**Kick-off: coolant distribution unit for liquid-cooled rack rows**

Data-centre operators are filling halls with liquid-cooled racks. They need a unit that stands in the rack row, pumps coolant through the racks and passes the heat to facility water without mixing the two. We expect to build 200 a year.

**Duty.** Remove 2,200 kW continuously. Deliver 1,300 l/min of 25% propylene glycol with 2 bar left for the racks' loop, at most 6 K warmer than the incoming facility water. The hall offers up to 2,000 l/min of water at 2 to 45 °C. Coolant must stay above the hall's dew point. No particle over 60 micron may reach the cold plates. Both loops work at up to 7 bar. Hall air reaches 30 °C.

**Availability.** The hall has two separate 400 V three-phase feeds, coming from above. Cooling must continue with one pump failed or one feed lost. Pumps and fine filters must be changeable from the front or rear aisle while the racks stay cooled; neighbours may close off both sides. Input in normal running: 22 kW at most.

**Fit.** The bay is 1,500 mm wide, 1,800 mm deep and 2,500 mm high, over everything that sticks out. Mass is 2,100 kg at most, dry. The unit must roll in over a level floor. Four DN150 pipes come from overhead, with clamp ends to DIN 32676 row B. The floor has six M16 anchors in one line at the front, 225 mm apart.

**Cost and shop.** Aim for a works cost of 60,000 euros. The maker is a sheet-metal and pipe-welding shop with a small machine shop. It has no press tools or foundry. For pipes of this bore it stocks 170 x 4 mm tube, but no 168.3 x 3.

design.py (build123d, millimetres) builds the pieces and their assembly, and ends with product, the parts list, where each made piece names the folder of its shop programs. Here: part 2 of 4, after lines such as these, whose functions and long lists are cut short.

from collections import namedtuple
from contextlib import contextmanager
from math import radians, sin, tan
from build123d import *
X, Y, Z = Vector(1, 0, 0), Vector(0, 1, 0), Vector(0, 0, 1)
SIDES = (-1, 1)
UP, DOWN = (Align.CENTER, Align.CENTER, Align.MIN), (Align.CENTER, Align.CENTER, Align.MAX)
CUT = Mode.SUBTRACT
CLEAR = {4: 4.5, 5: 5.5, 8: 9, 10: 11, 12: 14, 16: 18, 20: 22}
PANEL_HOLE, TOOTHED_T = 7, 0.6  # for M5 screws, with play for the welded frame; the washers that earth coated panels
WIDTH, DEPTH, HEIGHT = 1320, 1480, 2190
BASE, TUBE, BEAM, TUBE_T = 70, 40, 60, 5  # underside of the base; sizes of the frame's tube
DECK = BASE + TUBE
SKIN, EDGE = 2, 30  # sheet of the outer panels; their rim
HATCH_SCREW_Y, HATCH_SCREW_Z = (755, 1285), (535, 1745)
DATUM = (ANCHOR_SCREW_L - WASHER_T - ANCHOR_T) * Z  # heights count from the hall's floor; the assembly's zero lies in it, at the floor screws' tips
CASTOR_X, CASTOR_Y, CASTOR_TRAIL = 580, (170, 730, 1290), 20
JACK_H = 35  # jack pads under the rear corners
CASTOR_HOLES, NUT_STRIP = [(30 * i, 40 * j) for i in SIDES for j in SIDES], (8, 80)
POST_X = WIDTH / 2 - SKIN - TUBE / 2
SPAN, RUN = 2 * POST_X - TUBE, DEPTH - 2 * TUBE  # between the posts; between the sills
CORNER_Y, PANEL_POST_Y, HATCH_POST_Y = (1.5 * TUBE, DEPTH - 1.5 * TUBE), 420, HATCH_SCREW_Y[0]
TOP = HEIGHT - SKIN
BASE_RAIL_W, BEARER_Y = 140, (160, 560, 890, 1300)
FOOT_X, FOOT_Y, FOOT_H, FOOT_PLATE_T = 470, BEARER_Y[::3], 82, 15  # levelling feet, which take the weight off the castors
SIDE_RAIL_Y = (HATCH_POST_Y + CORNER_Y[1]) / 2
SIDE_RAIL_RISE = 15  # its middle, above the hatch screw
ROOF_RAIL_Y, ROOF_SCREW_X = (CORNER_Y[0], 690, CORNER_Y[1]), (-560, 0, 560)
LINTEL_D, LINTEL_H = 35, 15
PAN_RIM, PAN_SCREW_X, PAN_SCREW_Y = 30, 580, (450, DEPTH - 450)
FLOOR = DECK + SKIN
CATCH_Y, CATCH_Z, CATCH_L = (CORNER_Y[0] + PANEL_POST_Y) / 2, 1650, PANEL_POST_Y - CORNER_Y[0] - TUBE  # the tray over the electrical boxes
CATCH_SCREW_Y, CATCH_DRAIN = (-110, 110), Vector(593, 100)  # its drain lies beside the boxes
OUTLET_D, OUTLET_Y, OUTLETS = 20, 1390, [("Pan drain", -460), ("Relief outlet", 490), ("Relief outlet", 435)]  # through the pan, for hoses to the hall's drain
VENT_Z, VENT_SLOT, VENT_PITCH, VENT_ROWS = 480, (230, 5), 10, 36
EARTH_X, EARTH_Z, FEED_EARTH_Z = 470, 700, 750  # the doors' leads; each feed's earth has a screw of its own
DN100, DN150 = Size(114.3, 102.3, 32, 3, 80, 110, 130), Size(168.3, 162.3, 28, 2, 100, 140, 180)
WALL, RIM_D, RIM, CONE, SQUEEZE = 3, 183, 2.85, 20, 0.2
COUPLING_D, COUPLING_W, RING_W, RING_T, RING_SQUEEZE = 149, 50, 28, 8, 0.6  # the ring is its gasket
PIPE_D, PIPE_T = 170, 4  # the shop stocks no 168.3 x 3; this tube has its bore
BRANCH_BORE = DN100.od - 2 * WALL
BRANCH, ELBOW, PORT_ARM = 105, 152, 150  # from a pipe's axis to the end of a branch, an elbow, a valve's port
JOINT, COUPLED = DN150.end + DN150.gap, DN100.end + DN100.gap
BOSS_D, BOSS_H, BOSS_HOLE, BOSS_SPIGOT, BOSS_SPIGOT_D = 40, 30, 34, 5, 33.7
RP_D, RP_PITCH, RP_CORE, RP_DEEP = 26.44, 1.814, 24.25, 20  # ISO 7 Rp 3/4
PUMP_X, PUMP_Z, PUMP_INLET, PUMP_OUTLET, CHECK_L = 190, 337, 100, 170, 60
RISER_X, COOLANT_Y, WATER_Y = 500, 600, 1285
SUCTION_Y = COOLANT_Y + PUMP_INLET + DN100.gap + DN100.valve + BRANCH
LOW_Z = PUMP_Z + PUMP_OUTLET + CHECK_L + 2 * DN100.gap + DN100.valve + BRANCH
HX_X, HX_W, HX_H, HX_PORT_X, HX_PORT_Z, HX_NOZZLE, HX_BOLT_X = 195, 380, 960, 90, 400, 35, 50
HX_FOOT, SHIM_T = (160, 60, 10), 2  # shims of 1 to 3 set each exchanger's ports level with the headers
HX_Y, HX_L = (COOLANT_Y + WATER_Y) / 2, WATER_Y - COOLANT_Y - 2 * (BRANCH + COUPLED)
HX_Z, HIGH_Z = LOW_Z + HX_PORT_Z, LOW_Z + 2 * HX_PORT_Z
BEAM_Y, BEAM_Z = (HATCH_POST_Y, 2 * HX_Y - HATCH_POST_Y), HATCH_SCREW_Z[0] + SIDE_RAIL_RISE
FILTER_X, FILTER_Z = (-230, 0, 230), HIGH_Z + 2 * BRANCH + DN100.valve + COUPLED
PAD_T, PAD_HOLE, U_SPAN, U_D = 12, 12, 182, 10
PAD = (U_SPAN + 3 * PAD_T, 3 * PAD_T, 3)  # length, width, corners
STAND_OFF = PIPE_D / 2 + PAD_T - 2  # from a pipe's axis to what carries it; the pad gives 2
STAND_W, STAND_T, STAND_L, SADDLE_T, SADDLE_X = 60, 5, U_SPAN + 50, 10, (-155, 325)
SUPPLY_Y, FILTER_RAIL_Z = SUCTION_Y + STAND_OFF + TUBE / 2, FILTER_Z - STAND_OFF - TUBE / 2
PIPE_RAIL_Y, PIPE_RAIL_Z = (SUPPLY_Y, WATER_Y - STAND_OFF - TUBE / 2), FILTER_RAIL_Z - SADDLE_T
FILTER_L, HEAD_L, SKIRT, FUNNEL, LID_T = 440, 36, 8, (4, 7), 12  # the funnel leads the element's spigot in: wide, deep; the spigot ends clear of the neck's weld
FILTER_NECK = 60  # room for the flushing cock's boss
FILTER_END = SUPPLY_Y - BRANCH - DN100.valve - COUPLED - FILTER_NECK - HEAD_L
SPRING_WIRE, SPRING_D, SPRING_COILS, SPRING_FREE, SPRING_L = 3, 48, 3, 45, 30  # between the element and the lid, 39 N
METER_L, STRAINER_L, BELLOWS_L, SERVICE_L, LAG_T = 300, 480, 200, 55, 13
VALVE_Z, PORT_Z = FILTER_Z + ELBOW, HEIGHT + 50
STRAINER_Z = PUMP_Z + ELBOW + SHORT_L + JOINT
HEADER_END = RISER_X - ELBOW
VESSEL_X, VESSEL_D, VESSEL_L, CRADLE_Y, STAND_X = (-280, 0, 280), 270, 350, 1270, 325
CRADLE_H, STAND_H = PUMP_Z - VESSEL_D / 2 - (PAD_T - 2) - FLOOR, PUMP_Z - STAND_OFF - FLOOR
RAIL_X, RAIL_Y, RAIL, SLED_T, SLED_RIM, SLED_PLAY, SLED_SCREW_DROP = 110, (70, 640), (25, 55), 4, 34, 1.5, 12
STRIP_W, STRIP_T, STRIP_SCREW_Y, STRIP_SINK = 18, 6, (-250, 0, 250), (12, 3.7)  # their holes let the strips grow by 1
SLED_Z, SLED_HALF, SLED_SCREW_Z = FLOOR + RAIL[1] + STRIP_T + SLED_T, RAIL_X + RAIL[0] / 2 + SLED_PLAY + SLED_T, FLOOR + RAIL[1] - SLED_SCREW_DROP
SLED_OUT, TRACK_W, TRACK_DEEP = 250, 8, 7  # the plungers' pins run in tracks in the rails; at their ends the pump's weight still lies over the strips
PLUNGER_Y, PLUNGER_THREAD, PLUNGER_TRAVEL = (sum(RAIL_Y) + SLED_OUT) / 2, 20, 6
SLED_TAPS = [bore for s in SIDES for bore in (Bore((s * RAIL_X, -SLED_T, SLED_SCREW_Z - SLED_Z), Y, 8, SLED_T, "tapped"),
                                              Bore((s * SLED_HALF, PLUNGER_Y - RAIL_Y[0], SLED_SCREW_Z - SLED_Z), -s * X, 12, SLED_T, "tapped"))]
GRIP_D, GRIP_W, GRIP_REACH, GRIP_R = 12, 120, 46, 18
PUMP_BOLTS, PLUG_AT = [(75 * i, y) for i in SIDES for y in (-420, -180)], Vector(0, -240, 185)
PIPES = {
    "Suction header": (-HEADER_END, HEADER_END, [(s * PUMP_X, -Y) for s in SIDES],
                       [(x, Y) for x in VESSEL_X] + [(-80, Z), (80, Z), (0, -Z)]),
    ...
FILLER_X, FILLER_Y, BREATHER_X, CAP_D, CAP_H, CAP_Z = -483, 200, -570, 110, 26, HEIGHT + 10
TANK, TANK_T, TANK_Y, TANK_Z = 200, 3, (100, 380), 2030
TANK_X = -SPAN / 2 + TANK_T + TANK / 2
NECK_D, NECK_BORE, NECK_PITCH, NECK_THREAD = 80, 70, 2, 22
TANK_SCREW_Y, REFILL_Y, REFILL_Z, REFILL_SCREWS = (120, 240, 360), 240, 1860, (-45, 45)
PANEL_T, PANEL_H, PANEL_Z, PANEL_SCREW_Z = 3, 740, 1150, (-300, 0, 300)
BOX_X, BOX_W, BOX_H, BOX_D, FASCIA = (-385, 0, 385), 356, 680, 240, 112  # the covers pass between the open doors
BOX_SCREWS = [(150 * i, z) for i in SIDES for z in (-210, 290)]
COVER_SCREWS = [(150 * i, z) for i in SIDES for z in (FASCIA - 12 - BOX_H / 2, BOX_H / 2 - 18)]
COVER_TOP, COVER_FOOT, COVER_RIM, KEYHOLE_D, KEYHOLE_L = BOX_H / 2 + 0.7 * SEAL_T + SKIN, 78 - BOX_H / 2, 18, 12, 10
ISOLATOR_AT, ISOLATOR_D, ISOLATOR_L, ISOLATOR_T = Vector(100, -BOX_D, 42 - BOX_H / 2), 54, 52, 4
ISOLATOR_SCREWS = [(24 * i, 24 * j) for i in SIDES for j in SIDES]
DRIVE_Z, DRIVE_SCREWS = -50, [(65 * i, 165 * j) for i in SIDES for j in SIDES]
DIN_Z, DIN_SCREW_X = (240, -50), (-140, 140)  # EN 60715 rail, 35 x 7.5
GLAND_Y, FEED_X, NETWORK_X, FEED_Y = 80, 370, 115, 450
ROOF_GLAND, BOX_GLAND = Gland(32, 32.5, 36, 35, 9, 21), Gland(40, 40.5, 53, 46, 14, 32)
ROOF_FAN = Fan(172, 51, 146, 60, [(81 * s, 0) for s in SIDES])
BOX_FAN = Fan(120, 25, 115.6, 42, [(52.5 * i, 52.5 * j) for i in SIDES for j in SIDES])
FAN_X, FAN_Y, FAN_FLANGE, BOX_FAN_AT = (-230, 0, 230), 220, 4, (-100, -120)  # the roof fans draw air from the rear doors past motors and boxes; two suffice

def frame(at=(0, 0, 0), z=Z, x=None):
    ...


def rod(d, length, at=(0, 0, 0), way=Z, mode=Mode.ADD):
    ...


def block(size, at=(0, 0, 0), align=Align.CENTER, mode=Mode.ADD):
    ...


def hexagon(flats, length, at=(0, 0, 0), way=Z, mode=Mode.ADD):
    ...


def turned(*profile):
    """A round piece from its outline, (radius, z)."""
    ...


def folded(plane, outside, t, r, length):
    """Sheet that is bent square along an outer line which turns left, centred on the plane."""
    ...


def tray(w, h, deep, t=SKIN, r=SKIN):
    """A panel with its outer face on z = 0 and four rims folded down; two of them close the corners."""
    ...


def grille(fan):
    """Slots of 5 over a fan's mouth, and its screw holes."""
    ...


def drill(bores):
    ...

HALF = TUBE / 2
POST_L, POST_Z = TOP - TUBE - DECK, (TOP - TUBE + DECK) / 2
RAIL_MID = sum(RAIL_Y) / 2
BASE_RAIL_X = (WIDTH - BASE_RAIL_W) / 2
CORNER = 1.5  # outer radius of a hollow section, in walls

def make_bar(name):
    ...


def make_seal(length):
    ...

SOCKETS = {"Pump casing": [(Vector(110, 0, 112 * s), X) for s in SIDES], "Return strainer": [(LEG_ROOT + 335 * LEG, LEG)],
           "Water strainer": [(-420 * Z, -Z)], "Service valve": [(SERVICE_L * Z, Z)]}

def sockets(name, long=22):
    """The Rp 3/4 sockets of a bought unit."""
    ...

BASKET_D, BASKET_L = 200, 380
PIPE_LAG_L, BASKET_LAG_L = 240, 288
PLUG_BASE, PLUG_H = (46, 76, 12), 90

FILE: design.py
def make_pump_motor():
    foot = SLED_Z - PUMP_Z
    with BuildPart() as motor:
        rod(170, 53, -67 * Y, -Y)
        rod(230, 310, -120 * Y, -Y)
        rod(264, 90, -430 * Y, -Y)
        fillet(motor.edges().group_by(Axis.Y)[0], 25)
        for angle in range(-60, 61, 15):  # cooling fins
            with Locations(-285 * Y):
                Box(262, 290, 4, rotation=(0, angle, 0))
        block((120, 130, 80), PLUG_AT, DOWN)
        block(PLUG_BASE, PLUG_AT, UP)
        block((60, 290, 60), (0, -300, foot), UP)
        block((190, 290, 14), (0, -300, foot), UP)
        for x, y in PUMP_BOLTS:
            rod(CLEAR[12], 14, (x, y, foot), Z, CUT)
        rod(30.2, 60, -67 * Y, -Y, CUT)
    return motor.part


def make_impeller():
    with BuildPart() as impeller:
        rod(170, 6, -44 * Y, -Y)
        rod(30, 97, -30 * Y, -Y)
        with BuildSketch(Plane.XZ.offset(44)):
            with PolarLocations(56, 6):
                Rectangle(62, 4, rotation=35)
        extrude(amount=-50)
    return impeller.part


ELEMENT_L, STEM_L = FILTER_L + JOINT + SKIRT - SPRING_L, SPRING_L - 6


def make_filter_element():
    """Four ribs centre it in the body and end in grips; its spigot plugs into the head."""
    with BuildPart() as element:
        rod(120, ELEMENT_L)
        rod(BRANCH_BORE - 0.2, 18, way=-Z)
        chamfer(element.edges().group_by(Axis.Z)[0], 2)
        rod(SPRING_D - 2 * SPRING_WIRE - 0.4, ELEMENT_L + STEM_L)
        with Locations(10 * Z), PolarLocations(60, 4, 45):
            Box(40, 3, ELEMENT_L + STEM_L - 10, align=UP)
        rod(100, ELEMENT_L + 10, -18 * Z, Z, CUT)
        with Locations(ELEMENT_L / 2 * Z), PolarLocations(55, 8, 22.5):
            Box(20, 28, ELEMENT_L - 50, mode=CUT)
    return element.part


def make_filter_spring():
    return make_washer(SPRING_D - 2 * SPRING_WIRE, SPRING_D, SPRING_L)


def make_fitting(d, length, probe=0):
    """A sensor, vent or valve on an R 3/4 thread, with the boss's top on z = 0. Its taper, bore and handle are left out"""
    with BuildPart() as fitting:
        rod(RP_D, 16, 3 * Z, -Z)
        hexagon(32, 12, 3 * Z)
        rod(d, length, 15 * Z)
        chamfer(fitting.edges().group_by(Axis.Z)[-1], 2)
        rod(12, 14, (15 + length) * Z)
        if probe:
            rod(8, probe, way=-Z)
    return fitting.part


def make_spouted(d, length):
    with BuildPart() as fitting:
        add(make_fitting(d, length))
        rod(18, 30, (15 + length / 2) * Z, X)
    return fitting.part


def make_service_valve():
    with BuildPart() as valve:  # its ball and drain are left out
        rod(RP_D, 16, 3 * Z, -Z)
        hexagon(32, 12, 3 * Z)
        rod(34, 20, 15 * Z)
        rod(14, 28, 24 * Z, X)
        sockets("Service valve")
        rod(18, SERVICE_L, -13 * Z, mode=CUT)
    return valve.part


def make_vessel():
    with BuildPart() as vessel:
        rod(VESSEL_D, VESSEL_L, 25 * Z)
        fillet(vessel.edges(), 70)
        rod(RP_D, 40, -13 * Z)
        hexagon(32, 14, 11 * Z)
        rod(20, 10, (25 + VESSEL_L) * Z)
    return vessel.part


U_BOW, U_THREAD = (PIPE_D + U_D - U_SPAN) / 2, 35
U_LEG = {"U-bolt": STAND_OFF + TUBE + 16, "Short U-bolt": STAND_OFF + SADDLE_T + 16}


def make_u_bolt(leg):
    """About the pipe's axis, y; its legs point down."""
    with BuildPart() as bolt:
        with BuildLine(Plane.XZ):
            Line((U_SPAN / 2, -leg), (U_SPAN / 2, U_BOW))
            CenterArc((0, U_BOW), U_SPAN / 2, 0, 180)
            Line((-U_SPAN / 2, U_BOW), (-U_SPAN / 2, -leg))
        with BuildSketch(Plane((U_SPAN / 2, 0, -leg))):
            Circle(U_D / 2)
        sweep()
    return bolt.part


def make_pipe_pad():
    with BuildPart() as pad:
        with BuildSketch():
            RectangleRounded(*PAD)
            with GridLocations(U_SPAN, 0, 2, 1):
                Circle(PAD_HOLE / 2, mode=CUT)
        extrude(amount=PAD_T)
    return pad.part


# ---------------------------------------------------------------- Drip pan and what stands in it


SEALED_HOLE = 8


def make_pan(w, deep, holes):
    """Its corners are welded shut; they are drawn as folded"""
    with BuildPart() as pan:
        add(Rot(0, 180, 0) * tray(w, deep, PAN_RIM))
        for x, y, d in holes:
            rod(d, SKIN, (x, y, 0), Z, CUT)
    return pan.part


def make_drip_pan():
    return make_pan(SPAN - 4, RUN, [(s * PAN_SCREW_X, y - DEPTH / 2, SEALED_HOLE) for s in SIDES for y in PAN_SCREW_Y]
                    + [(x, OUTLET_Y - DEPTH / 2, OUTLET_D + 0.4) for _, x in OUTLETS])


def make_catch_tray():
    """Takes what the filters and the tank spill, and drains by a hose into the pan."""
    return make_pan(2 * POST_X + 28, CATCH_L - TUBE, [(CATCH_DRAIN.X, CATCH_DRAIN.Y, BOSS_HOLE)] + [(s * POST_X, y, SEALED_HOLE) for s in SIDES for y in CATCH_SCREW_Y])


OUTLET_TAIL, OUTLET_DROP = 40, 60


def make_outlet(tail):
    """A hose elbow whose collar is welded under the pan; it points to the rear, below the sill."""
    with BuildPart() as outlet:
        rod(2 * OUTLET_D, 3, way=-Z)
        for d, shut, mode in [(OUTLET_D, OUTLET_D / 2 + 1, Mode.ADD), (OUTLET_D - 4, OUTLET_D / 2 - 1, CUT)]:
            rod(d, tail + SKIN + OUTLET_DROP + shut, (tail + SKIN) * Z, -Z, mode)
            rod(d - 1, 45, -OUTLET_DROP * Z, Y, mode)
    return outlet.part


def make_pump_rail():
    with BuildPart() as rail:
        add(make_bar("Pump rail"))
        with BuildSketch(Plane.YZ.offset(RAIL[0] / 2)):
            with Locations((0, RAIL[1] / 2 - SLED_SCREW_DROP)):
                SlotCenterToCenter(SLED_OUT, TRACK_W)
        extrude(amount=-TRACK_DEEP, mode=CUT)
    return rail.part


def make_sled():
    """Its side rims guide it on the rails and carry the plungers; its front rim stops against the rails' ends."""
    half, length, bend = SLED_HALF, RAIL_Y[1] - RAIL_Y[0], SLED_T + 5
    with BuildPart() as sled:
        add(Pos(0, length / 2 + 6) * folded(Plane.XZ, [(half, -SLED_RIM), (half, 0), (-half, 0), (-half, -SLED_RIM)], SLED_T, 5, length - 12))
        add(folded(Plane.YZ, [(40, 0), (-SLED_T, 0), (-SLED_T, -SLED_RIM)], SLED_T, 5, 2 * (half - bend)))
        drill(SLED_TAPS)
        with Locations([(x, COOLANT_Y + y - RAIL_Y[0]) for x, y in PUMP_BOLTS]):
            Hole(CLEAR[10] / 2)
    return sled.part


def make_sled_handle():
    with BuildPart() as handle:
        with BuildLine():
            FilletPolyline((GRIP_W / 2, 0), (GRIP_W / 2, -GRIP_REACH), (-GRIP_W / 2, -GRIP_REACH), (-GRIP_W / 2, 0), radius=GRIP_R)
        with BuildSketch(Plane((GRIP_W / 2, 0, 0), z_dir=Y)):
            Circle(GRIP_D / 2)
        sweep()
    return handle.part


def make_plunger_body():
    with BuildPart() as body:
        hexagon(14, 7)
        rod(12, PLUNGER_THREAD, way=-Z)
        rod(6.1, PLUNGER_THREAD + 7, 7 * Z, -Z, CUT)
    return body.part


def make_plunger_pin():
    tip = -PLUNGER_THREAD - PLUNGER_TRAVEL
    return turned((0, tip), (2.5, tip), (3, tip + 0.5), (3, 7.3), (8, 7.3), (8, 16), (12.5, 22), (12.5, 27), (8, 31), (0, 31))


# ---------------------------------------------------------------- Refill tank

TANK_MID = sum(TANK_Y) / 2
TANK_HOLES = [(FILLER_X - TANK_X, FILLER_Y - TANK_MID, Z, NECK_D - 4), (BREATHER_X - TANK_X, FILLER_Y - TANK_MID, Z, BOSS_HOLE),
              (0, 0, -Z, BOSS_HOLE), (55, -90, -Z, BOSS_HOLE)]  # filler, breather, outlet, level sensor
CAP_DEEP, CAP_RELIEF, CAP_DRAFT, CAP_CROWN, CAP_FLAT = 19, 4.15, 3, 3, 30
NECK_L, NECK_SPIGOT, NECK_LEAD = CAP_Z + CAP_DEEP - TANK_Z - TANK / 2, NECK_D - 4.2, 1.5

def make_tank():
    with BuildPart() as tank:
        with BuildSketch(Plane.ZX):
            RectangleRounded(TANK, TANK, CORNER * TANK_T)
            RectangleRounded(TANK - 2 * TANK_T, TANK - 2 * TANK_T, (CORNER - 1) * TANK_T, mode=CUT)
        extrude(amount=(TANK_Y[1] - TANK_Y[0]) / 2, both=True)
        for x, y, way, d in TANK_HOLES:
            rod(d, TANK, (x, y, 0), way, CUT)
    return tank.part


def make_tank_end():
    with BuildPart() as end:
        with BuildSketch():
            RectangleRounded(TANK - TANK_T, TANK - TANK_T, TANK_T)
        extrude(amount=TANK_T)
    return end.part


def make_tank_plate():
    with BuildPart() as plate:
        with BuildSketch(Plane.YZ):
            with Locations((TUBE + 10, REFILL_Z - 65)):
                RectangleRounded(PANEL_POST_Y - TUBE, TOP - 4 - REFILL_Z + 65, 6, align=Align.MIN)
            with Locations((TUBE, TOP)):
                RectangleRounded(100, 2 * BEAM + 20, 6, mode=CUT)
            with Locations([(y, TOP - HALF) for y in TANK_SCREW_Y]):
                Circle(PANEL_HOLE / 2, mode=CUT)
            with Locations([(REFILL_Y, REFILL_Z + z) for z in REFILL_SCREWS]):
                Circle(CLEAR[5] / 2, mode=CUT)
        extrude(amount=TANK_T)
    return plate.part


def make_filler_neck():
    return turned((NECK_BORE / 2, -TANK_T), (NECK_SPIGOT / 2, -TANK_T), (NECK_SPIGOT / 2, 0), (NECK_D / 2, 0), (NECK_D / 2, NECK_L - NECK_LEAD),
                  (NECK_D / 2 - NECK_LEAD, NECK_L), (NECK_BORE / 2, NECK_L))

def make_filler_cap():
    relief = [(NECK_D / 2 + 0.3, CAP_DEEP), (NECK_D / 2 + 0.3, CAP_DEEP - CAP_RELIEF), (NECK_D / 2, CAP_DEEP - CAP_RELIEF)]
    return turned((NECK_D / 2, 0), (CAP_D / 2, 0), (CAP_D / 2 - CAP_DRAFT, CAP_H - CAP_CROWN), (CAP_FLAT / 2, CAP_H), (0, CAP_H), (0, CAP_DEEP), *relief)


def make_breather():
    """A swivel elbow with a sintered vent, on a stem through the roof."""
    rise, lean = HEIGHT + 34 - TANK_Z - TANK / 2 - BOSS_H, X.rotate(Axis.Y, 20)
    with BuildPart() as breather:
        rod(RP_D, rise + 13, -13 * Z)
        hexagon(30, 26, rise * Z - 14 * lean, lean)
        rod(14, 26, rise * Z, lean)
    return breather.part


def make_refill_pump():
    with BuildPart() as pump:
        block((120, 50, 4), align=UP)
        block((64, 64, 70), align=UP)
        rod(56, 130, (0, 0, 38), Y)
        for x in REFILL_SCREWS:
            rod(6, 4, x * X, Z, CUT)
    return pump.part


# ---------------------------------------------------------------- Electrical boxes

DRIVE_HOLES = [(x, DRIVE_Z + z) for x, z in DRIVE_SCREWS]
DIN_HOLES = [[(x, z) for x in DIN_SCREW_X] for z in DIN_Z]
BOX_HOLES = {power: BOX_SCREWS + DIN_HOLES[0] + (DRIVE_HOLES if power else DIN_HOLES[1]) for power in (True, False)}
CLINCH_HOLE = 6.4
PANEL_NUTS = [(x + i, j) for x in BOX_X for i, j in BOX_HOLES[x != 0]]


def make_splash_wall():
    with BuildPart() as wall:
        add(folded(Plane.YZ, [(-25, -PANEL_H / 2), (PANEL_T, -PANEL_H / 2), (PANEL_T, PANEL_H / 2), (-25, PANEL_H / 2)], PANEL_T, PANEL_T, 2 * POST_X + 28))
        with BuildSketch(Plane.XZ):
            with Locations(PANEL_NUTS):
                Circle(CLINCH_HOLE / 2)
            with Locations([(s * POST_X, z) for s in SIDES for z in PANEL_SCREW_Z]):
                Circle(PANEL_HOLE / 2)
        extrude(amount=-PANEL_T, mode=CUT)
    return wall.part


def make_box(power):
    """Back, top and floor; its front is open above the fascia."""
    h = BOX_H / 2
    with BuildPart() as box:
        add(folded(Plane.YZ, [(-BOX_D, FASCIA - h), (-BOX_D, -h), (0, -h), (0, h), (-BOX_D, h), (-BOX_D, h - EDGE)], SKIN, SKIN, BOX_W))
        for x, z in BOX_HOLES[power]:
            rod(PANEL_HOLE, SKIN, (x, 0, z), -Y, CUT)
        for x, z in COVER_SCREWS:
            rod(CLINCH_HOLE, SKIN, (x, -BOX_D, z), Y, CUT)
        if power:
            rod(ISOLATOR_D + 1, SKIN, ISOLATOR_AT, Y, CUT)
            for x, z in ISOLATOR_SCREWS:
                rod(CLEAR[4], SKIN, ISOLATOR_AT + (x, 0, z), Y, CUT)
        rod(BOX_GLAND.hole, BOX_H, (0, -GLAND_Y, -h), Z, CUT)
        extrude(Pos(*BOX_FAN_AT, -h) * grille(BOX_FAN), SKIN, Z, mode=CUT)  # air comes in here, and leaves at the top of the cover
    return box.part


def make_box_side():
    with BuildPart() as side:
        with BuildSketch():
            RectangleRounded(BOX_D, BOX_H, 2 * SKIN)
        extrude(amount=SKIN)
    return side.part


def make_box_cover():
    """It hangs by its top rim. With its screws slack, it lifts off them."""
    with BuildPart() as cover:
        add(Plane.XZ * tray(BOX_W + 6 * SKIN, 2 * COVER_TOP, COVER_RIM))
        split(bisect_by=Plane.XY.offset(COVER_FOOT))
        with BuildSketch(Plane.XZ):
            with Locations([(x, z - KEYHOLE_L / 2) for x, z in COVER_SCREWS]):
                SlotCenterToCenter(KEYHOLE_L + 2, CLEAR[5] + 0.5, rotation=90)
            with Locations([(x, z - KEYHOLE_L) for x, z in COVER_SCREWS]):
                Circle(KEYHOLE_D / 2)
            with Locations((0, DIN_Z[0] - 20)), GridLocations(0, VENT_PITCH, 1, 14):
                Rectangle(260, VENT_SLOT[1])
        extrude(amount=-SKIN, mode=CUT)
    return cover.part


def make_cover_seal():
    return make_seal(BOX_W)


def make_isolator():
    with BuildPart() as isolator:
        with BuildSketch():
            RectangleRounded(64, 64, 4)
            with Locations(ISOLATOR_SCREWS):
                Circle(CLEAR[4] / 2, mode=CUT)
        extrude(amount=ISOLATOR_T)
        rod(ISOLATOR_D, ISOLATOR_L, way=-Z)
        rod(8.2, 20, ISOLATOR_T * Z, -Z, CUT)
    return isolator.part


def make_isolator_knob():
    with BuildPart() as knob:
        block((14, 52, 32), ISOLATOR_T * Z, UP)
        fillet(knob.edges().filter_by(Axis.Z), 5)
        rod(56, 8, ISOLATOR_T * Z)
        rod(8, 18, ISOLATOR_T * Z, -Z)
        rod(8, 14, (-7, 16, ISOLATOR_T + 20), X, CUT)  # for a padlock
    return knob.part


def make_drive():
    with BuildPart() as drive:
        block((160, 350, 4), align=UP)
        block((160, 300, 200), align=UP)
        chamfer(drive.edges().group_by(Axis.Z)[-1], 8)
        block((70, 100, 6), (0, 60, 200), UP)
        for x, y in DRIVE_SCREWS:
            rod(6, 4, (x, y, 0), Z, CUT)
    return drive.part


def make_din_rail():
    with BuildPart() as rail:
        block((320, 27, 7.5), align=UP)
        block((320, 35, 1), (0, 0, 6.5), UP)
        block((320, 25, 7), (0, 0, 1), UP, CUT)
        for x in DIN_SCREW_X:
            rod(6.3, 1, x * X, Z, CUT)
    return rail.part


def make_module(w, h, deep):
    """A unit that clips on the rail; its screws, toggle or fuse drawer are left out"""
    with BuildPart() as module:
        block((w, h, deep - 22), (0, 0, 4), UP)
        block((w, 45, deep), (0, 0, 4), UP)
        block((w, 35, 1), (0, 0, 6.5), UP, CUT)
        block((w, 29, 7.5), align=UP, mode=CUT)
    return module.part


def make_gland(size):
    """Its rubber insert, which has a hole for each cable, is left out"""
    with BuildPart() as gland:
        hexagon(size.flats, 0.24 * size.high)
        rod(size.flats - 6, size.high)
        hexagon(size.flats, 0.4 * size.high, 0.4 * size.high * Z)
        rod(size.d, size.thread, way=-Z)
        rod(size.bore, size.high + size.thread, -size.thread * Z, Z, CUT)
    return gland.part


def make_fan_frame(size):
    """It blows up through z = 0; the round one has a wire guard below, the square one closed corners."""
    with BuildPart() as fan:
        with BuildSketch(Plane.XY.offset(-FAN_FLANGE), Plane.XY.offset(-size.high)):
            Circle(size.side / 2) if size is ROOF_FAN else RectangleRounded(size.side, size.side, 6)
            with Locations(size.holes):
                Circle(2.15, mode=CUT)
        extrude(amount=FAN_FLANGE)
        rod(size.bore + 4, size.high, way=-Z)
        rod(size.bore, size.high, way=-Z, mode=CUT)
        for angle in (45, 135):
            Box(size.bore + 2, 6, 4, rotation=(0, 0, angle), align=DOWN)
        rod(size.hub, 8, way=-Z)
        rod(8, size.high - 8, way=-Z)
        if size is ROOF_FAN:
            with BuildSketch(Plane.XY.offset(-size.high)):
                for r in range(68, 10, -8):
                    Circle(r)
                    Circle(r - 2, mode=CUT)
                for angle in (45, 135):
                    Rectangle(size.side - 8, 2, rotation=angle)
            extrude(amount=-2)
        else:
            with Locations(size.holes):
                add(make_washer(4.3, 8, -size.high))
    return fan.part


def make_fan_rotor(size):
    with BuildPart() as rotor:
        rod(size.hub, size.high - 13, -8.2 * Z, -Z)
        with Locations(-(size.high + 5) / 2 * Z), PolarLocations((size.bore + size.hub) / 4 - 4, 5):
            Box((size.bore - size.hub) / 2, size.high - 11, 2, rotation=(40, 0, 0))
        rod(8.1, size.high - 8, way=-Z, mode=CUT)
    return rotor.part


def make_leak_sensor():
    with BuildPart() as sensor:
        Box(60, 40, 22, align=UP)
        fillet(sensor.edges().filter_by(Axis.Z), 6)
    return sensor.part


def make_room_sensor():
    with BuildPart() as sensor:
        block((36, 60, 24), (0, 44, 0), UP)
        fillet(sensor.edges().filter_by(Axis.Z), 4)
        block((24, 28, 2), (0, 4, 0), UP)
        rod(CLEAR[5], 2, mode=CUT)
    return sensor.part


# ---------------------------------------------------------------- Castors and standard parts

WHEEL_D, WHEEL_W, CASTOR_T = 52, 40, 5
AXLE = Vector(0, CASTOR_TRAIL, WHEEL_D / 2 - BASE)


def make_castor_plate():
    with BuildPart() as plate:
        with BuildSketch():
            RectangleRounded(80, 100, 8)
            with Locations(CASTOR_HOLES):
                Circle(CLEAR[8] / 2, mode=CUT)
        extrude(amount=-CASTOR_T)
        rod(64, 11, way=-Z)
        rod(14, 15, way=-Z)
    return plate.part


def make_castor_fork():
    with BuildPart() as fork:
        rod(64, 4, -11 * Z, -Z)
        with BuildSketch(*[Plane.YZ.offset(s * (WHEEL_W / 2 + 2.5) - 2) for s in SIDES]):
            Polygon((-18, -12), (-18, -20), (AXLE.Y - 6, AXLE.Z - 9), (AXLE.Y + 10, AXLE.Z - 9), (AXLE.Y + 10, AXLE.Z), (18, -12), align=None)
        extrude(amount=4)
        rod(10, WHEEL_W + 9, AXLE - (WHEEL_W + 9) / 2 * X, X)
        rod(14.2, 20, way=-Z, mode=CUT)
    return fork.part


def make_castor_wheel():
    with BuildPart() as wheel:
        rod(WHEEL_D, WHEEL_W, AXLE - WHEEL_W / 2 * X, X)
        fillet(wheel.edges().filter_by(GeomType.CIRCLE), 3)
        rod(10.2, WHEEL_W, AXLE - WHEEL_W / 2 * X, X, CUT)
    return wheel.part


def make_foot():
    with BuildPart() as foot:
        add(turned((0, 0), (40, 0), (40, 5), (16, 12), (0, 12)))
        hexagon(24, 12, 12 * Z)
        rod(20, FOOT_H)
    return foot.part


def make_screw(d, length, head, high, key, button=False):
    with BuildPart() as screw:
        rod(head, high)
        chamfer(screw.edges().group_by(Axis.Z)[-1], 0.7 * high if button else 0.08 * high)
        rod(d, length, way=-Z)
        hexagon(key, 0.55 * high, high * Z, -Z, CUT)
    return screw.part


def make_captive_screw():
    with BuildPart() as screw:
        add(make_screw(5.5, 25, 13, 8, 6))
        rod(8, 10, -25 * Z)
    return screw.part


def make_shoulder_screw():
    with BuildPart() as screw:
        add(turned((0, -11), (2.4, -11), (3, -10.4), (3, -2.6), (2.29, -2.6), (2.29, 0), (3.76, 0), (4, 0.24), (4, 14), (3.76, 14),
                   (3.76, 16), (6.5, 16), (6.5, 21), (6, 21.5), (0, 21.5)))
        hexagon(4, 3.3, 21.5 * Z, -Z, CUT)
    return screw.part


def make_bolt(length):
    with BuildPart() as bolt:
        hexagon(16, 6.4)
        rod(10, length, way=-Z)
    return bolt.part


def make_nut(d, flats, high, collar=0):
    """A lock nut has a collar, which holds its nylon ring."""
    with BuildPart() as nut:
        hexagon(flats, high)
        rod(0.9 * flats, high + collar)
        rod(d, high + collar, mode=CUT)
    return nut.part


def make_washer(bore, outside, thick):
    return turned((bore / 2, 0), (outside / 2, 0), (outside / 2, thick), (bore / 2, thick))


def make_clinch_nut():
    return turned((2.5, -0.9), (3.2, -0.9), (3.2, 0), (4.35, 0), (4.35, 2), (2.5, 2))


def make_stud():
    return turned((0, 0), (3, 0), (3, 15.4), (2.4, 16), (0, 16))


def make_dowel():
    return turned((0, 0), (2.4, 0), (3, 0.6), (3, 11.4), (2.4, 12), (0, 12))


def make_buffer():
    return turned((0, 0), (10, 0), (8.4, -10), (0, -10))


# ---------------------------------------------------------------- Assembly, in its order

PLACES, ORDER, JOINS, JOINTS, LOOPS, CABLES, PORT_ENDS = {}, [], [], [], [], [], []
BODIES = {"cabinet": []}


def put(name, at=(0, 0, 0), z=Z, x=None, body=None, **joins):
    """Places a copy, and joins it to others: put(..., weld=[copies])."""
    PLACES.setdefault(name, []).append(frame(at, z, x if x is not None else Y if abs(z.X) > 0.9 else X))
    copy = f"{name}-{len(PLACES[name])}"
    JOINS.extend([copy, other, kind] for kind, others in joins.items() for other in others)
    if body:
        BODIES.setdefault(body, []).append(copy)
    return copy


def fit(copies, *moves, pushed=None):
    """One step; the moves lead from the place outward, while some copies may be pushed off their places."""
    ORDER.append({"put": [copies] if isinstance(copies, str) else copies, **({"path": moves} if moves else {}), **({"aside": pushed} if pushed else {})})
    return copies


@contextmanager
def aside(name, *moves, pushed=None):
    first, members = len(ORDER), []
    yield members
    members += [copy for step in ORDER[first:] for copy in step.get("put", [])]
    ORDER[first:] = [{"group": name, "steps": ORDER[first:]}]
    fit("@" + name, *moves, pushed=pushed)


def screws(name, places, way, body=None, travel=40, then=()):
    return fit([put(name, at, way, body=body) for at in places], travel * way, *then)


def washered(name, places, way, washer="Toothed washer", thick=TOOTHED_T, **path):
    screws(washer, places, way, **path)
    screws(name, [Vector(at) + thick * way for at in places], way, **path)


def sealed(places):
    """Screws through a floor that holds liquid; each squeezes its washer's rubber from 2 to 1.6."""
    for at in places:
        rubber = put("Washer seal", Vector(at) - 0.4 * Z)
        fit([rubber, put("Sealing washer", Vector(at) + 1.6 * Z)], 40 * Z)
    screws("Long screw", [Vector(at) + 2.6 * Z for at in places], Z)


def joint(name, moves, at, axis, span=None, on="cabinet", kind="hinge", **more):
    JOINTS.append({"name": name, "type": kind, "on": on, "moves": moves, "at": DATUM + at, "axis": axis, **({"range": span} if span else {}), **more})


def build_frame():
    """MIG welded in a jig."""
    left = fit(put("Left base rail", (-BASE_RAIL_X, DEPTH / 2, BASE + HALF)))
    bearers = fit([put("Bearer", (0, y, BASE + HALF), weld=[left]) for y in BEARER_Y], 100 * X)
    rails = [left, fit(put("Right base rail", (BASE_RAIL_X, DEPTH / 2, BASE + HALF), weld=bearers), 100 * X)]
    feet = [(s * FOOT_X, y, bearer) for y, bearer in zip(FOOT_Y, bearers[::3]) for s in SIDES]
    fit([put("Foot plate", (x, y, BASE - FOOT_PLATE_T / 2), weld=[bearer]) for x, y, bearer in feet], -50 * Z)
    for s, rail in zip(SIDES, rails):
        fit(put("Nut strip", (s * CASTOR_X, DEPTH / 2, BASE + TUBE_T + NUT_STRIP[0] / 2), weld=[rail]), -DEPTH * Y)
    for s in SIDES:
        fit(put("Sill", (0, DEPTH / 2 + s * (RUN + TUBE) / 2, BASE + HALF), Z, -s * X, weld=rails), 100 * s * Y)
    posts, side_rails, tops = {}, {}, []
    for s, rail in zip(SIDES, rails):
        fit(put("Jack pad", (s * (WIDTH / 2 - 45), DEPTH - 58, BASE - JACK_H / 2), weld=[rail, "Sill-2"]), -50 * Z)
        for name, y in [("Corner post", CORNER_Y[0]), ("Panel post", PANEL_POST_Y), ("Hatch post", HATCH_POST_Y), ("Corner post", CORNER_Y[1])]:
            posts[s, y] = fit(put(name, (s * POST_X, y, POST_Z), Z, X if name == "Panel post" else s * X, weld=[rail]), 100 * Z)
        fit(put("Tray rail", (s * POST_X, CATCH_Y, CATCH_Z - HALF), weld=[posts[s, CORNER_Y[0]], posts[s, PANEL_POST_Y]]), 100 * s * X)
        for z in HATCH_SCREW_Z:
            ends = [posts[s, HATCH_POST_Y], posts[s, CORNER_Y[1]]]
            side_rails[s, z] = fit(put("Side rail", (s * POST_X, SIDE_RAIL_Y, z + SIDE_RAIL_RISE), weld=ends), 100 * s * X)
        tops.append(fit(put("Top rail", (s * POST_X, DEPTH / 2, TOP - HALF), Z, -s * X, weld=[p for (side, _), p in posts.items() if side == s]), 100 * Z))
    low, high = ([side_rails[s, z] for s in SIDES] for z in HATCH_SCREW_Z)
    fit(put("Beam", (0, BEAM_Y[0], BEAM_Z), weld=[posts[s, HATCH_POST_Y] for s in SIDES]), -100 * Y)
    fit(put("Beam", (0, BEAM_Y[1], BEAM_Z), weld=low), 100 * Z)
    pipe_rails = fit([put("Pipe rail", (0, y, PIPE_RAIL_Z), weld=high) for y in PIPE_RAIL_Y], 100 * Z)
    fit([put("Saddle", (x, SUPPLY_Y, PIPE_RAIL_Z + HALF + SADDLE_T / 2), weld=pipe_rails[:1]) for x in SADDLE_X], 100 * Z)
    fit(put("Filter rail", (0, PANEL_POST_Y, FILTER_RAIL_Z), weld=[posts[s, PANEL_POST_Y] for s in SIDES]), 100 * Y)
    roof_rails = fit([put("Roof rail", (0, y, TOP - BEAM / 2), weld=tops) for y in ROOF_RAIL_Y], 100 * Z)
    for s, rail in zip(SIDES, roof_rails[::2]):
        fit(put("Lintel", (0, DEPTH / 2 + s * (RUN + LINTEL_D) / 2, HEIGHT - EDGE + LINTEL_H / 2), Z, -s * X, weld=[rail]), 100 * s * Y)
    for z, ys in [(EARTH_Z, CORNER_Y), (FEED_EARTH_Z, CORNER_Y[:1])]:  # from here on the frame is coated
        for s in SIDES:
            washered("Earth screw", [(s * SPAN / 2, y, z) for y in ys], -s * X)
    for n, at in enumerate([Vector(s * CASTOR_X, y, BASE) for s in SIDES for y in CASTOR_Y], 1):
        fit([put("Castor plate", at), put("Castor fork", at, body=f"fork {n}"), put("Castor wheel", at, body=f"wheel {n}")], -80 * Z)
        screws("Castor screw", [at + (i, j, -CASTOR_T) for i, j in CASTOR_HOLES], -Z, travel=70)
        joint(f"swivel {n}", f"fork {n}", at, Z)
        joint(f"wheel {n}", f"wheel {n}", at + AXLE, X, on=f"fork {n}")
    for n, (x, y, _) in enumerate(feet, 1):  # screwed up by 20 to roll the cabinet
        with aside(f"foot {n}", -80 * Z):
            fit(put("Levelling foot", (x, y, 0)))
            fit(put("Foot nut", (x, y, BASE - FOOT_PLATE_T), -Z), 50 * Z)
    fit(put("Room sensor", (-SPAN / 2, CORNER_Y[1], FEED_EARTH_Z), X), 40 * X)
    screws("Screw", [(2 - SPAN / 2, CORNER_Y[1], FEED_EARTH_Z)], X)

def build_pan():
    """TIG welded, as are the pipework and the tank."""
    with aside("drip pan", 80 * Z, -1500 * Y):
        pan = fit(put("Drip pan", (0, DEPTH / 2, DECK)))
        fit([put(name, (x, OUTLET_Y, DECK), weld=[pan]) for name, x in OUTLETS], -60 * Z)
        rails = [(Vector(i * PUMP_X + j * RAIL_X, RAIL_MID, FLOOR + RAIL[1]), j * X) for i in SIDES for j in SIDES]
        fit([put("Pump rail", at - RAIL[1] / 2 * Z, Z, out, weld=[pan]) for at, out in rails], 100 * Z)
        stands = fit([put("Header stand", (s * STAND_X, SUCTION_Y, FLOOR + STAND_H / 2), weld=[pan]) for s in SIDES], 100 * Z)
        cradle = fit(put("Cradle", (0, CRADLE_Y, FLOOR + CRADLE_H / 2), weld=[pan]), 100 * Z)
        fit([put("Slide strip", at + STRIP_T / 2 * Z) for at, _ in rails], 50 * Z)
        screws("Long screw", [at + (0, y, STRIP_T - STRIP_SINK[1]) for at, _ in rails for y in STRIP_SCREW_Y], Z)
        fit([put("Pipe pad", (s * STAND_X, SUCTION_Y, FLOOR + STAND_H), Z, Y, glue=[stand]) for s, stand in zip(SIDES, stands)], 50 * Z)
        fit([put("Pipe pad", (x, CRADLE_Y, FLOOR + CRADLE_H), glue=[cradle]) for x in VESSEL_X], 50 * Z)
        fit(put("Leak sensor", (450, 200, FLOOR), glue=[pan]), 50 * Z)
    sealed([(s * PAN_SCREW_X, y, FLOOR) for s in SIDES for y in PAN_SCREW_Y])
    with aside("catch tray", 90 * Z, 1400 * X):
        drain = CATCH_DRAIN + (0, CATCH_Y, CATCH_Z + SKIN - BOSS_SPIGOT)  # its spigot ends flush with the floor
        fit(put("Boss", drain, -Z, weld=[fit(put("Catch tray", (0, CATCH_Y, CATCH_Z)))]), -40 * Z)
        fit(put("Hose tail", drain - BOSS_H * Z, -Z), -40 * Z)
    sealed([(s * POST_X, CATCH_Y + y, CATCH_Z + SKIN) for s in SIDES for y in CATCH_SCREW_Y])


JOINING = {"DN100": (DN100, "Grooved end", "Coupling"), "DN150": (DN150, "Ferrule", "Clamp")}


def gasket(dn, face, way):
    """Put on the pipe end that looks this way."""
    return fit(put(f"Gasket {dn}", Vector(face) + JOINING[dn][0].gap / 2 * way, way), 20 * way)

def clamp(dn, face, way, out, *ends, travel=None, then=()):
    size, _, name = JOINING[dn]
    for s in SIDES:
        fit(put(f"{name} {dn}", Vector(face) + size.gap / 2 * way, way, s * out, clamp=ends), s * (travel or round(0.6 * size.od)) * out, *then)


def pipe_end(dn, end, way, on):
    """A ferrule or a grooved end, welded to a pipe that looks this way."""
    size, name, _ = JOINING[dn]
    return fit(put(f"{name} {dn}", Vector(end) + size.end * way, -way, weld=[on]), 50 * way)


def valve(name, dn, end, way, stem, on, turn=1):
    """Its seat and disc are taken out while it is welded; here it goes on whole"""
    body, disc = put(f"Valve body {dn}", end, way, stem, weld=[on]), put(f"Valve disc {dn}", end, way, stem, body=name)
    fit([body, disc], 120 * way)
    joint(name, name, Vector(end) + JOINING[dn][0].valve / 2 * way, turn * stem, [0, 90], holds_by=[disc, body])
    return body


def cocks(unit, spout):
    """In the sockets of a bought unit."""
    for at, way in SOCKETS[unit.rsplit("-", 1)[0]]:
        seat = place_of(unit, *at)
        out = place_of(unit, *(at + way)) - seat
        fit(put("Drain cock", seat, out, spout), 40 * out)


def lag(names, at, along, across, on):
    """Against sweating. It is glued on after the pressure test; here it follows each spool"""
    for s, name in zip(SIDES, names):
        fit(put(name, at, s * across, s * along, glue=[on]), 120 * s * across)


def header(name, origin, caps=(), along=X):
    """A pipe with its branches, bosses and end caps; gives the pipe and each branch with its end."""
    start, end, branches, bosses = PIPES[name]
    origin = Vector(origin)
    pipe = fit(put(name, origin, Z, along))
    ends = [(fit(put("Branch", origin + x * along, way, along, weld=[pipe]), 60 * way), origin + x * along + BRANCH * way) for x, way in branches]
    for x, way in bosses:
        fit(put("Boss", origin + x * along + PIPE_D / 2 * way, way, weld=[pipe]), 40 * way)
    for s in caps:
        fit(put("Weld cap", origin + (start if s < 0 else end) * X, s * X, weld=[pipe]), 50 * s * X)
    return pipe, ends


def fittings(pipe, origin, *names, along=X):
    """They go in with thread sealant after the pressure test; here they follow each spool"""
    for name, (x, way) in zip(names, PIPES[pipe][3]):
        path = [-18 * Z, 900 * (Y if origin[1] == WATER_Y else -Y)] if way == -Z else [(500 if way == Y else 55) * way]
        fit(put(name, Vector(origin) + x * along + (PIPE_D / 2 + BOSS_H) * way, way), *path)


def upright(name, at, on=None):
    return fit(put(name, at, X, Z, weld=[on] if on else []), *([50 * Z] if on else []))


def port(name, x, y, on):
    """Isolating valve, with its lever to the rear, and roof port."""
    body = valve(name, "DN150", (x, y, VALVE_Z), Z, Y, on, 1 if x > 0 else -1)
    PORT_ENDS.append(pipe_end("DN150", (x, y, PORT_Z - DN150.end), Z, upright("Short pipe", (x, y, VALVE_Z + DN150.valve), body)))


def u_bolt(name, at, back, across, grip, then=()):
    """Round a pipe, through what carries it."""
    at = Vector(at)
    fit(put(name, at, -back, across), -700 * back if back.Z else -320 * back)
    screws("Nut", [at + s * U_SPAN / 2 * across + (STAND_OFF + grip) * back for s in SIDES], back, travel=25, then=then)


def build_suction():
    origin = (0, SUCTION_Y, PUMP_Z)
    with aside("suction spool", 92 * Y, 700 * Z, 900 * Y):
        pipe, ends = header("Suction header", origin, [1])
        elbow = fit(put("Elbow", (-HEADER_END, SUCTION_Y, PUMP_Z), -X, Z, weld=[pipe]), -50 * X)
        end = pipe_end("DN150", (-RISER_X, SUCTION_Y, STRAINER_Z - JOINT), Z, upright("Short pipe", (-RISER_X, SUCTION_Y, PUMP_Z + ELBOW), elbow))
        valves = [valve(f"suction valve {n}", "DN100", at, -Y, Z, branch) for n, (branch, at) in enumerate(ends, 1)]
    for s in SIDES:
        u_bolt("Short U-bolt", (s * STAND_X, SUCTION_Y, PUMP_Z), -Z, Y, STAND_T)
    fittings("Suction header", origin, *3 * ["Service valve"], "Transmitter", "Fill valve", "Drain cock")
    fit([put("Expansion vessel", place_of(f"Service valve-{n}", 0, 0, SERVICE_L), Y) for n in (1, 2, 3)], 500 * Y)
    return valves, end


def build_exchangers():
    beam = BEAM_Z + BEAM / 2
    fit([put("Shim", (s * HX_X, y, beam)) for s in SIDES for y in BEAM_Y], 20 * Z)
    exchangers = fit([put(name, (s * HX_X, HX_Y, HX_Z)) for s, name in zip(SIDES, ("Left exchanger", "Right exchanger"))], 900 * Y)
    for s in SIDES:
        feet = [Vector(s * HX_X + j * HX_BOLT_X, y, beam) for j in SIDES for y in BEAM_Y]
        screws("Exchanger screw", [at - TUBE_T * Z for at in feet], -Z, travel=92)
        washered("Nut", [at + (SHIM_T + HX_FOOT[2]) * Z for at in feet], Z, "Washer", 2, travel=25, then=[350 * s * X])
    return exchangers


def coolant_header(name, z, exchangers, valve_name):
    """Coupled to the front of both exchangers; gives the valves on its other branches."""
    faces = [(s * (HX_X + HX_PORT_X), HX_Y - HX_L / 2, z) for s in SIDES]
    for face in faces:
        gasket("DN100", face, -Y)
    with aside(name.lower(), -20 * Y, -1200 * X):
        _, ends = header(name, (0, COOLANT_Y, z), SIDES)
        stubs = [pipe_end("DN100", at, Y, branch) for branch, at in ends[-2:]]
        valves = [valve(f"{valve_name} {n}", "DN100", at, PIPES[name][2][0][1], -Y, branch) for n, (branch, at) in enumerate(ends[:-2], 1)]
    for face, exchanger, stub in zip(faces, exchangers, stubs):
        clamp("DN100", face, -Y, X, exchanger, stub)
    return valves


def build_discharge(exchangers):
    checks = []
    for s, body in zip(SIDES, coolant_header("Discharge header", LOW_Z, exchangers, "discharge valve")):
        face = Vector(s * PUMP_X, COOLANT_Y, LOW_Z - BRANCH - DN100.valve)
        gasket("DN100", face, -Z)
        checks.append(fit(put("Check valve", face - (DN100.gap + CHECK_L) * Z), -100 * Z))
        clamp("DN100", face, -Z, X, body, checks[-1])
    fittings("Discharge header", (0, COOLANT_Y, LOW_Z), "Transmitter", "Quality probe", "Relief valve", "Drain cock")
    return checks


def build_filters(exchangers):
    outlets = []
    fit([put("Pipe pad", (x, PANEL_POST_Y, FILTER_RAIL_Z + HALF), glue=["Filter rail-1"]) for x in FILTER_X], 50 * Z)
    for n, (x, body) in enumerate(zip(FILTER_X, coolant_header("Filter header", HIGH_Z, exchangers, "filter inlet")), 1):
        inlet, mouth = (x, COOLANT_Y, HIGH_Z + BRANCH + DN100.valve), Vector(x, FILTER_END - FILTER_L - DN150.end, FILTER_Z)
        gasket("DN100", inlet, Z)
        with aside(f"filter {n}", 80 * Z, -900 * Y):
            pipe, [(branch, at)] = header("Filter body", (x, COOLANT_Y, FILTER_Z), along=Y)
            head = fit(put("Filter head", (x, FILTER_END, FILTER_Z), Y, weld=[pipe]), 50 * Y)
            neck = fit(put("Filter neck", (x, FILTER_END + HEAD_L, FILTER_Z), Y, weld=[head]), 50 * Y)
            drain = Vector(x, FILTER_END + HEAD_L + FILTER_NECK / 2, FILTER_Z - DN100.od / 2 + WALL - BOSS_SPIGOT)  # the boss's spigot ends flush with the bore
            fit(put("Boss", drain, -Z, weld=[neck]), -40 * Z)
            fit(put("Drain cock", drain - BOSS_H * Z, -Z, Y), -40 * Z)
            side, rim = pipe_end("DN100", at, -Z, branch), pipe_end("DN150", mouth + DN150.end * Y, -Y, pipe)
            outlets.append(pipe_end("DN100", (x, FILTER_END + HEAD_L + FILTER_NECK, FILTER_Z), Y, neck))
        clamp("DN100", inlet, Z, X, body, side, then=[200 * Y, -40 * Z, 800 * Y])
        u_bolt("U-bolt", (x, PANEL_POST_Y, FILTER_Z), -Z, X, TUBE)
        fittings("Filter body", (x, COOLANT_Y, FILTER_Z), "Drain cock", "Drain cock", along=Y)  # the upper one vents it
        seat = Vector(x, FILTER_END + SKIRT, FILTER_Z)
        fit(put("Filter element", seat, -Y), -800 * Y)
        fit(put("Filter spring", seat - ELEMENT_L * Y, -Y), -100 * Y)
        gasket("DN150", mouth, -Y)
        lid = fit(put("Filter lid", mouth - DN150.gap * Y, -Y), -100 * Y)
        clamp("DN150", mouth, -Y, (X + Z).normalized(), rim, lid, travel=36)
    faces = [(x, FILTER_END + HEAD_L + FILTER_NECK + DN100.end, FILTER_Z) for x in FILTER_X]
    for face in faces:
        gasket("DN100", face, Y)
    fit([put("Pipe pad", (x, SUPPLY_Y, FILTER_Z - STAND_OFF), Z, Y, glue=[f"Saddle-{n}"]) for n, x in enumerate(SADDLE_X, 1)], 50 * Z)
    with aside("supply spool", 20 * Y, 500 * Z):
        pipe, ends = header("Supply header", (0, SUPPLY_Y, FILTER_Z), [-1])
        port("supply valve", RISER_X, SUPPLY_Y, fit(put("Elbow", (HEADER_END, SUPPLY_Y, FILTER_Z), X, Z, weld=[pipe]), 50 * X))
        valves = [valve(f"filter outlet {n}", "DN100", at, -Y, Z, branch) for n, (branch, at) in enumerate(ends, 1)]
    for face, end, body in zip(faces, outlets, valves):
        clamp("DN100", face, Y, X, end, body)
    for x in SADDLE_X:
        u_bolt("Short U-bolt", (x, SUPPLY_Y, FILTER_Z), -Z, Y, SADDLE_T, then=[-45 * Z, 900 * X])
    fittings("Supply header", (0, SUPPLY_Y, FILTER_Z), "Air vent", "Transmitter")


def build_return(end):
    """The meter lies under the straight pipe, ahead of the strainer."""
    face = Vector(-RISER_X, SUCTION_Y, STRAINER_Z - DN150.gap)
    for name, length in [("Return strainer", STRAINER_L), ("Flow meter", METER_L)]:
        gasket("DN150", face, Z)
        unit = fit(put(name, face + DN150.gap * Z, Z, Y), 80 * Z, -400 * X)
        clamp("DN150", face, Z, Y, end, unit)
        face, end = face + (DN150.gap + length) * Z, unit
    cocks("Return strainer-1", X)
    gasket("DN150", face, Z)
    fit(put("Pipe pad", (-RISER_X, SUPPLY_Y - HALF, PIPE_RAIL_Z), -Y, glue=["Pipe rail-1"]), -50 * Y)
    with aside("return spool", 5 * Z, -10 * Y, 1000 * Z):
        pipe = upright("Return pipe", face + JOINT * Z)
        foot = pipe_end("DN150", face + JOINT * Z, -Z, pipe)
        port("return valve", -RISER_X, SUCTION_Y, pipe)
    clamp("DN150", face, Z, Y, end, foot)
    u_bolt("U-bolt", (-RISER_X, SUCTION_Y, PIPE_RAIL_Z), Y, X, TUBE)


def build_water(exchangers):
    feet, stand_pipes = [], []
    for s, name in zip(SIDES, ("water inlet valve", "water outlet valve")):
        at = Vector(s * RISER_X, WATER_Y, HIGH_Z + PORT_ARM + JOINT)
        fit(put("Pipe pad", (at.X, PIPE_RAIL_Y[1] + HALF, PIPE_RAIL_Z), Y, glue=["Pipe rail-2"]), 50 * Y)
        with aside(name, 16 * Y, -116 * Z, 400 * Y) as members:
            pipe = upright("Stand pipe", at)
            feet.append(pipe_end("DN150", at, -Z, pipe))
            port(name, at.X, WATER_Y, pipe)
            lag(2 * ["Pipe lagging"], (at.X, WATER_Y, VALVE_Z - PIPE_LAG_L / 2), Z, X, pipe)
        stand_pipes.append(members)
        u_bolt("U-bolt", (at.X, WATER_Y, PIPE_RAIL_Z), -Y, X, TUBE)  # slack until the clamps below are shut
    faces = [(s * (HX_X - HX_PORT_X), HX_Y + HX_L / 2, z) for z in (LOW_Z, HIGH_Z) for s in SIDES]
    for face in faces:
        gasket("DN100", face, Y)
    with aside("water outlet spool", 400 * Y):
        pipe, ends = header("Water outlet header", (0, WATER_Y, LOW_Z), [-1])
        stubs = [pipe_end("DN100", at, -Y, branch) for branch, at in ends]
        elbow, at = fit(put("Elbow", (HEADER_END, WATER_Y, LOW_Z), X, Z, weld=[pipe]), 50 * X), Vector(RISER_X, WATER_Y, LOW_Z + ELBOW)
        pipe = upright("Water riser", at + BELLOWS_L * Z, fit(put("Bellows", at, weld=[elbow]), 50 * Z))
        riser = pipe_end("DN150", (RISER_X, WATER_Y, HIGH_Z - PORT_ARM - JOINT), Z, pipe)
    with aside("water inlet spool", 400 * Y):
        pipe, ends = header("Water inlet header", (0, WATER_Y, HIGH_Z))
        stubs += [pipe_end("DN100", at, -Y, branch) for branch, at in ends]
        arms = [pipe_end("DN150", (x, WATER_Y, HIGH_Z), s * X, pipe) for s, x in zip(SIDES, PIPES["Water inlet header"])]
        lag(["Lower lagging", "Upper lagging"], (0, WATER_Y, HIGH_Z), X, Z, pipe)
    for face, exchanger, stub in zip(faces, 2 * exchangers, stubs):
        clamp("DN100", face, Y, Z, exchanger, stub)
    for s, members, ends in zip(SIDES, stand_pipes, [[(X, arms[0])], [(-X, arms[1]), (-Z, riser)]]):
        at = Vector(s * RISER_X, WATER_Y, HIGH_Z)
        for way, _ in ends:
            gasket("DN150", at + (PORT_ARM + DN150.gap) * way, -way)
        with aside("water strainer" if s < 0 else "control valve", 8 * (s * X + Z), 400 * s * X, pushed={copy: 13 * Z for copy in members}):  # the stand pipe is lifted
            unit = fit([put("Water strainer", at)] if s < 0 else [put("Control valve", at), put("Actuator", at), put("Control shoe", at, body="shoe")])[0]
            gasket("DN150", at + PORT_ARM * Z, Z)
            if s < 0:
                cocks(unit, Y)
                lag(2 * ["Strainer lagging"], at + (BASKET_LAG_L / 2 - BASKET_L) * Z, Z, X, unit)
        for way, end in [*ends, (Z, feet[s > 0])]:
            clamp("DN150", at + PORT_ARM * way, way, Z if way.X else Y, unit, end)
    fittings("Water inlet header", (0, WATER_Y, HIGH_Z), "Transmitter", "Air vent", "Relief valve")
    fittings("Water outlet header", (0, WATER_Y, LOW_Z), "Transmitter", "Drain cock")
    joint("bypass", "shoe", (RISER_X, WATER_Y, HIGH_Z), -Y, [0, 90], holds_by=["Control shoe-1", "Actuator-1"])


def build_pumps(valves, checks):
    """They go in as they are changed in service: the outlet passes under the check valve, onto which its gasket is slid back."""
    for n, (s, body, check) in enumerate(zip(SIDES, valves, checks), 1):
        at, front = Vector(s * PUMP_X, COOLANT_Y, PUMP_Z), Vector(s * PUMP_X, RAIL_Y[0] - SLED_T, SLED_SCREW_Z)
        inlet, outlet = at + (PUMP_INLET + DN100.gap) * Y, at + (PUMP_OUTLET + DN100.gap) * Z
        gasket("DN100", inlet, -Y)
        with aside(f"pump {n}", -800 * Y, pushed={gasket("DN100", outlet, -Z): (RING_W / 2 + DN100.gap) * Z}):
            sled = fit(put("Sled", (at.X, RAIL_Y[0], SLED_Z)))
            fit(put("Sled handle", front, weld=[sled]), -50 * Y)
            casing, motor, _ = fit([put("Pump casing", at), put("Pump motor", at), put("Pump impeller", at, body=f"impeller {n}")], 100 * Z)
            screws("Pump bolt", [(at.X + x, at.Y + y, SLED_Z - SLED_T) for x, y in PUMP_BOLTS], -Z)
            washered("Nut", [(at.X + x, at.Y + y, SLED_Z + 14) for x, y in PUMP_BOLTS], Z, "Washer", 2, travel=17.5)
            cocks(casing, -Z)
        screws("Sled screw", [front + j * RAIL_X * X for j in SIDES], -Y, travel=100)
        for out, side in zip((-X, X), ("left", "right")):  # with their pins drawn back, the sled comes right out
            rim, name = Vector(at.X, PLUNGER_Y, SLED_SCREW_Z) + SLED_HALF * out, f"{side} plunger {n}"
            with aside(name, 12 * out, -600 * Y):
                seat = rim + (PLUNGER_THREAD - SLED_T) * out
                pair = fit([put("Plunger pin", seat, out, body=name), put("Plunger", seat, out)])
                fit(put("Plunger nut", rim, out), -30 * out)
            joint(name, name, seat, out, [0, PLUNGER_TRAVEL], kind="slide", holds_by=pair)
        clamp("DN100", inlet, -Y, X, casing, body, travel=165, then=[-800 * Y])
        clamp("DN100", outlet, -Z, X, casing, check)
        fit(put("Motor plug", at + PLUG_AT, clamp=[motor]), 40 * Z)
        joint(f"pump {n}", f"impeller {n}", at, Y)


def build_tank():
    with aside("refill tank", 45 * X, 35 * Y, 500 * Z):
        tank = fit(put("Tank", (TANK_X, TANK_MID, TANK_Z)))
        for s, y in zip(SIDES, TANK_Y):
            fit(put("Tank end", (TANK_X, y, TANK_Z), s * Y, weld=[tank]), 50 * s * Y)
        for name, (x, y, way, _) in zip(["Filler neck", *3 * ["Boss"]], TANK_HOLES):
            fit(put(name, Vector(TANK_X + x, TANK_MID + y, TANK_Z) + TANK / 2 * way, way, weld=[tank]), 40 * way)
        fit(put("Tank plate", -SPAN / 2 * X, weld=[tank]), -50 * X)
        fit(put("Refill pump", (TANK_T - SPAN / 2, REFILL_Y, REFILL_Z), X, Z), -200 * Z)
        screws("Long screw", [(TANK_T + 4 - SPAN / 2, REFILL_Y, REFILL_Z + z) for z in REFILL_SCREWS], X, travel=20)
        screws("Refill pump nut", [(-SPAN / 2, REFILL_Y, REFILL_Z + z) for z in REFILL_SCREWS], -X)
        for name, (x, y, _, _) in zip(["Tank screen", "Level sensor"], TANK_HOLES[2:]):
            fit(put(name, (TANK_X + x, TANK_MID + y, TANK_Z - TANK / 2 - BOSS_H), -Z), -220 * Z)
    screws("Screw", [(TANK_T - SPAN / 2, y, TOP - HALF) for y in TANK_SCREW_Y], X, travel=20)


def gland(name, at, way):
    fit(put(name, at, way), 40 * way)
    fit(put(name + " nut", Vector(at) - SKIN * way, -way), -130 * way, -300 * Y)
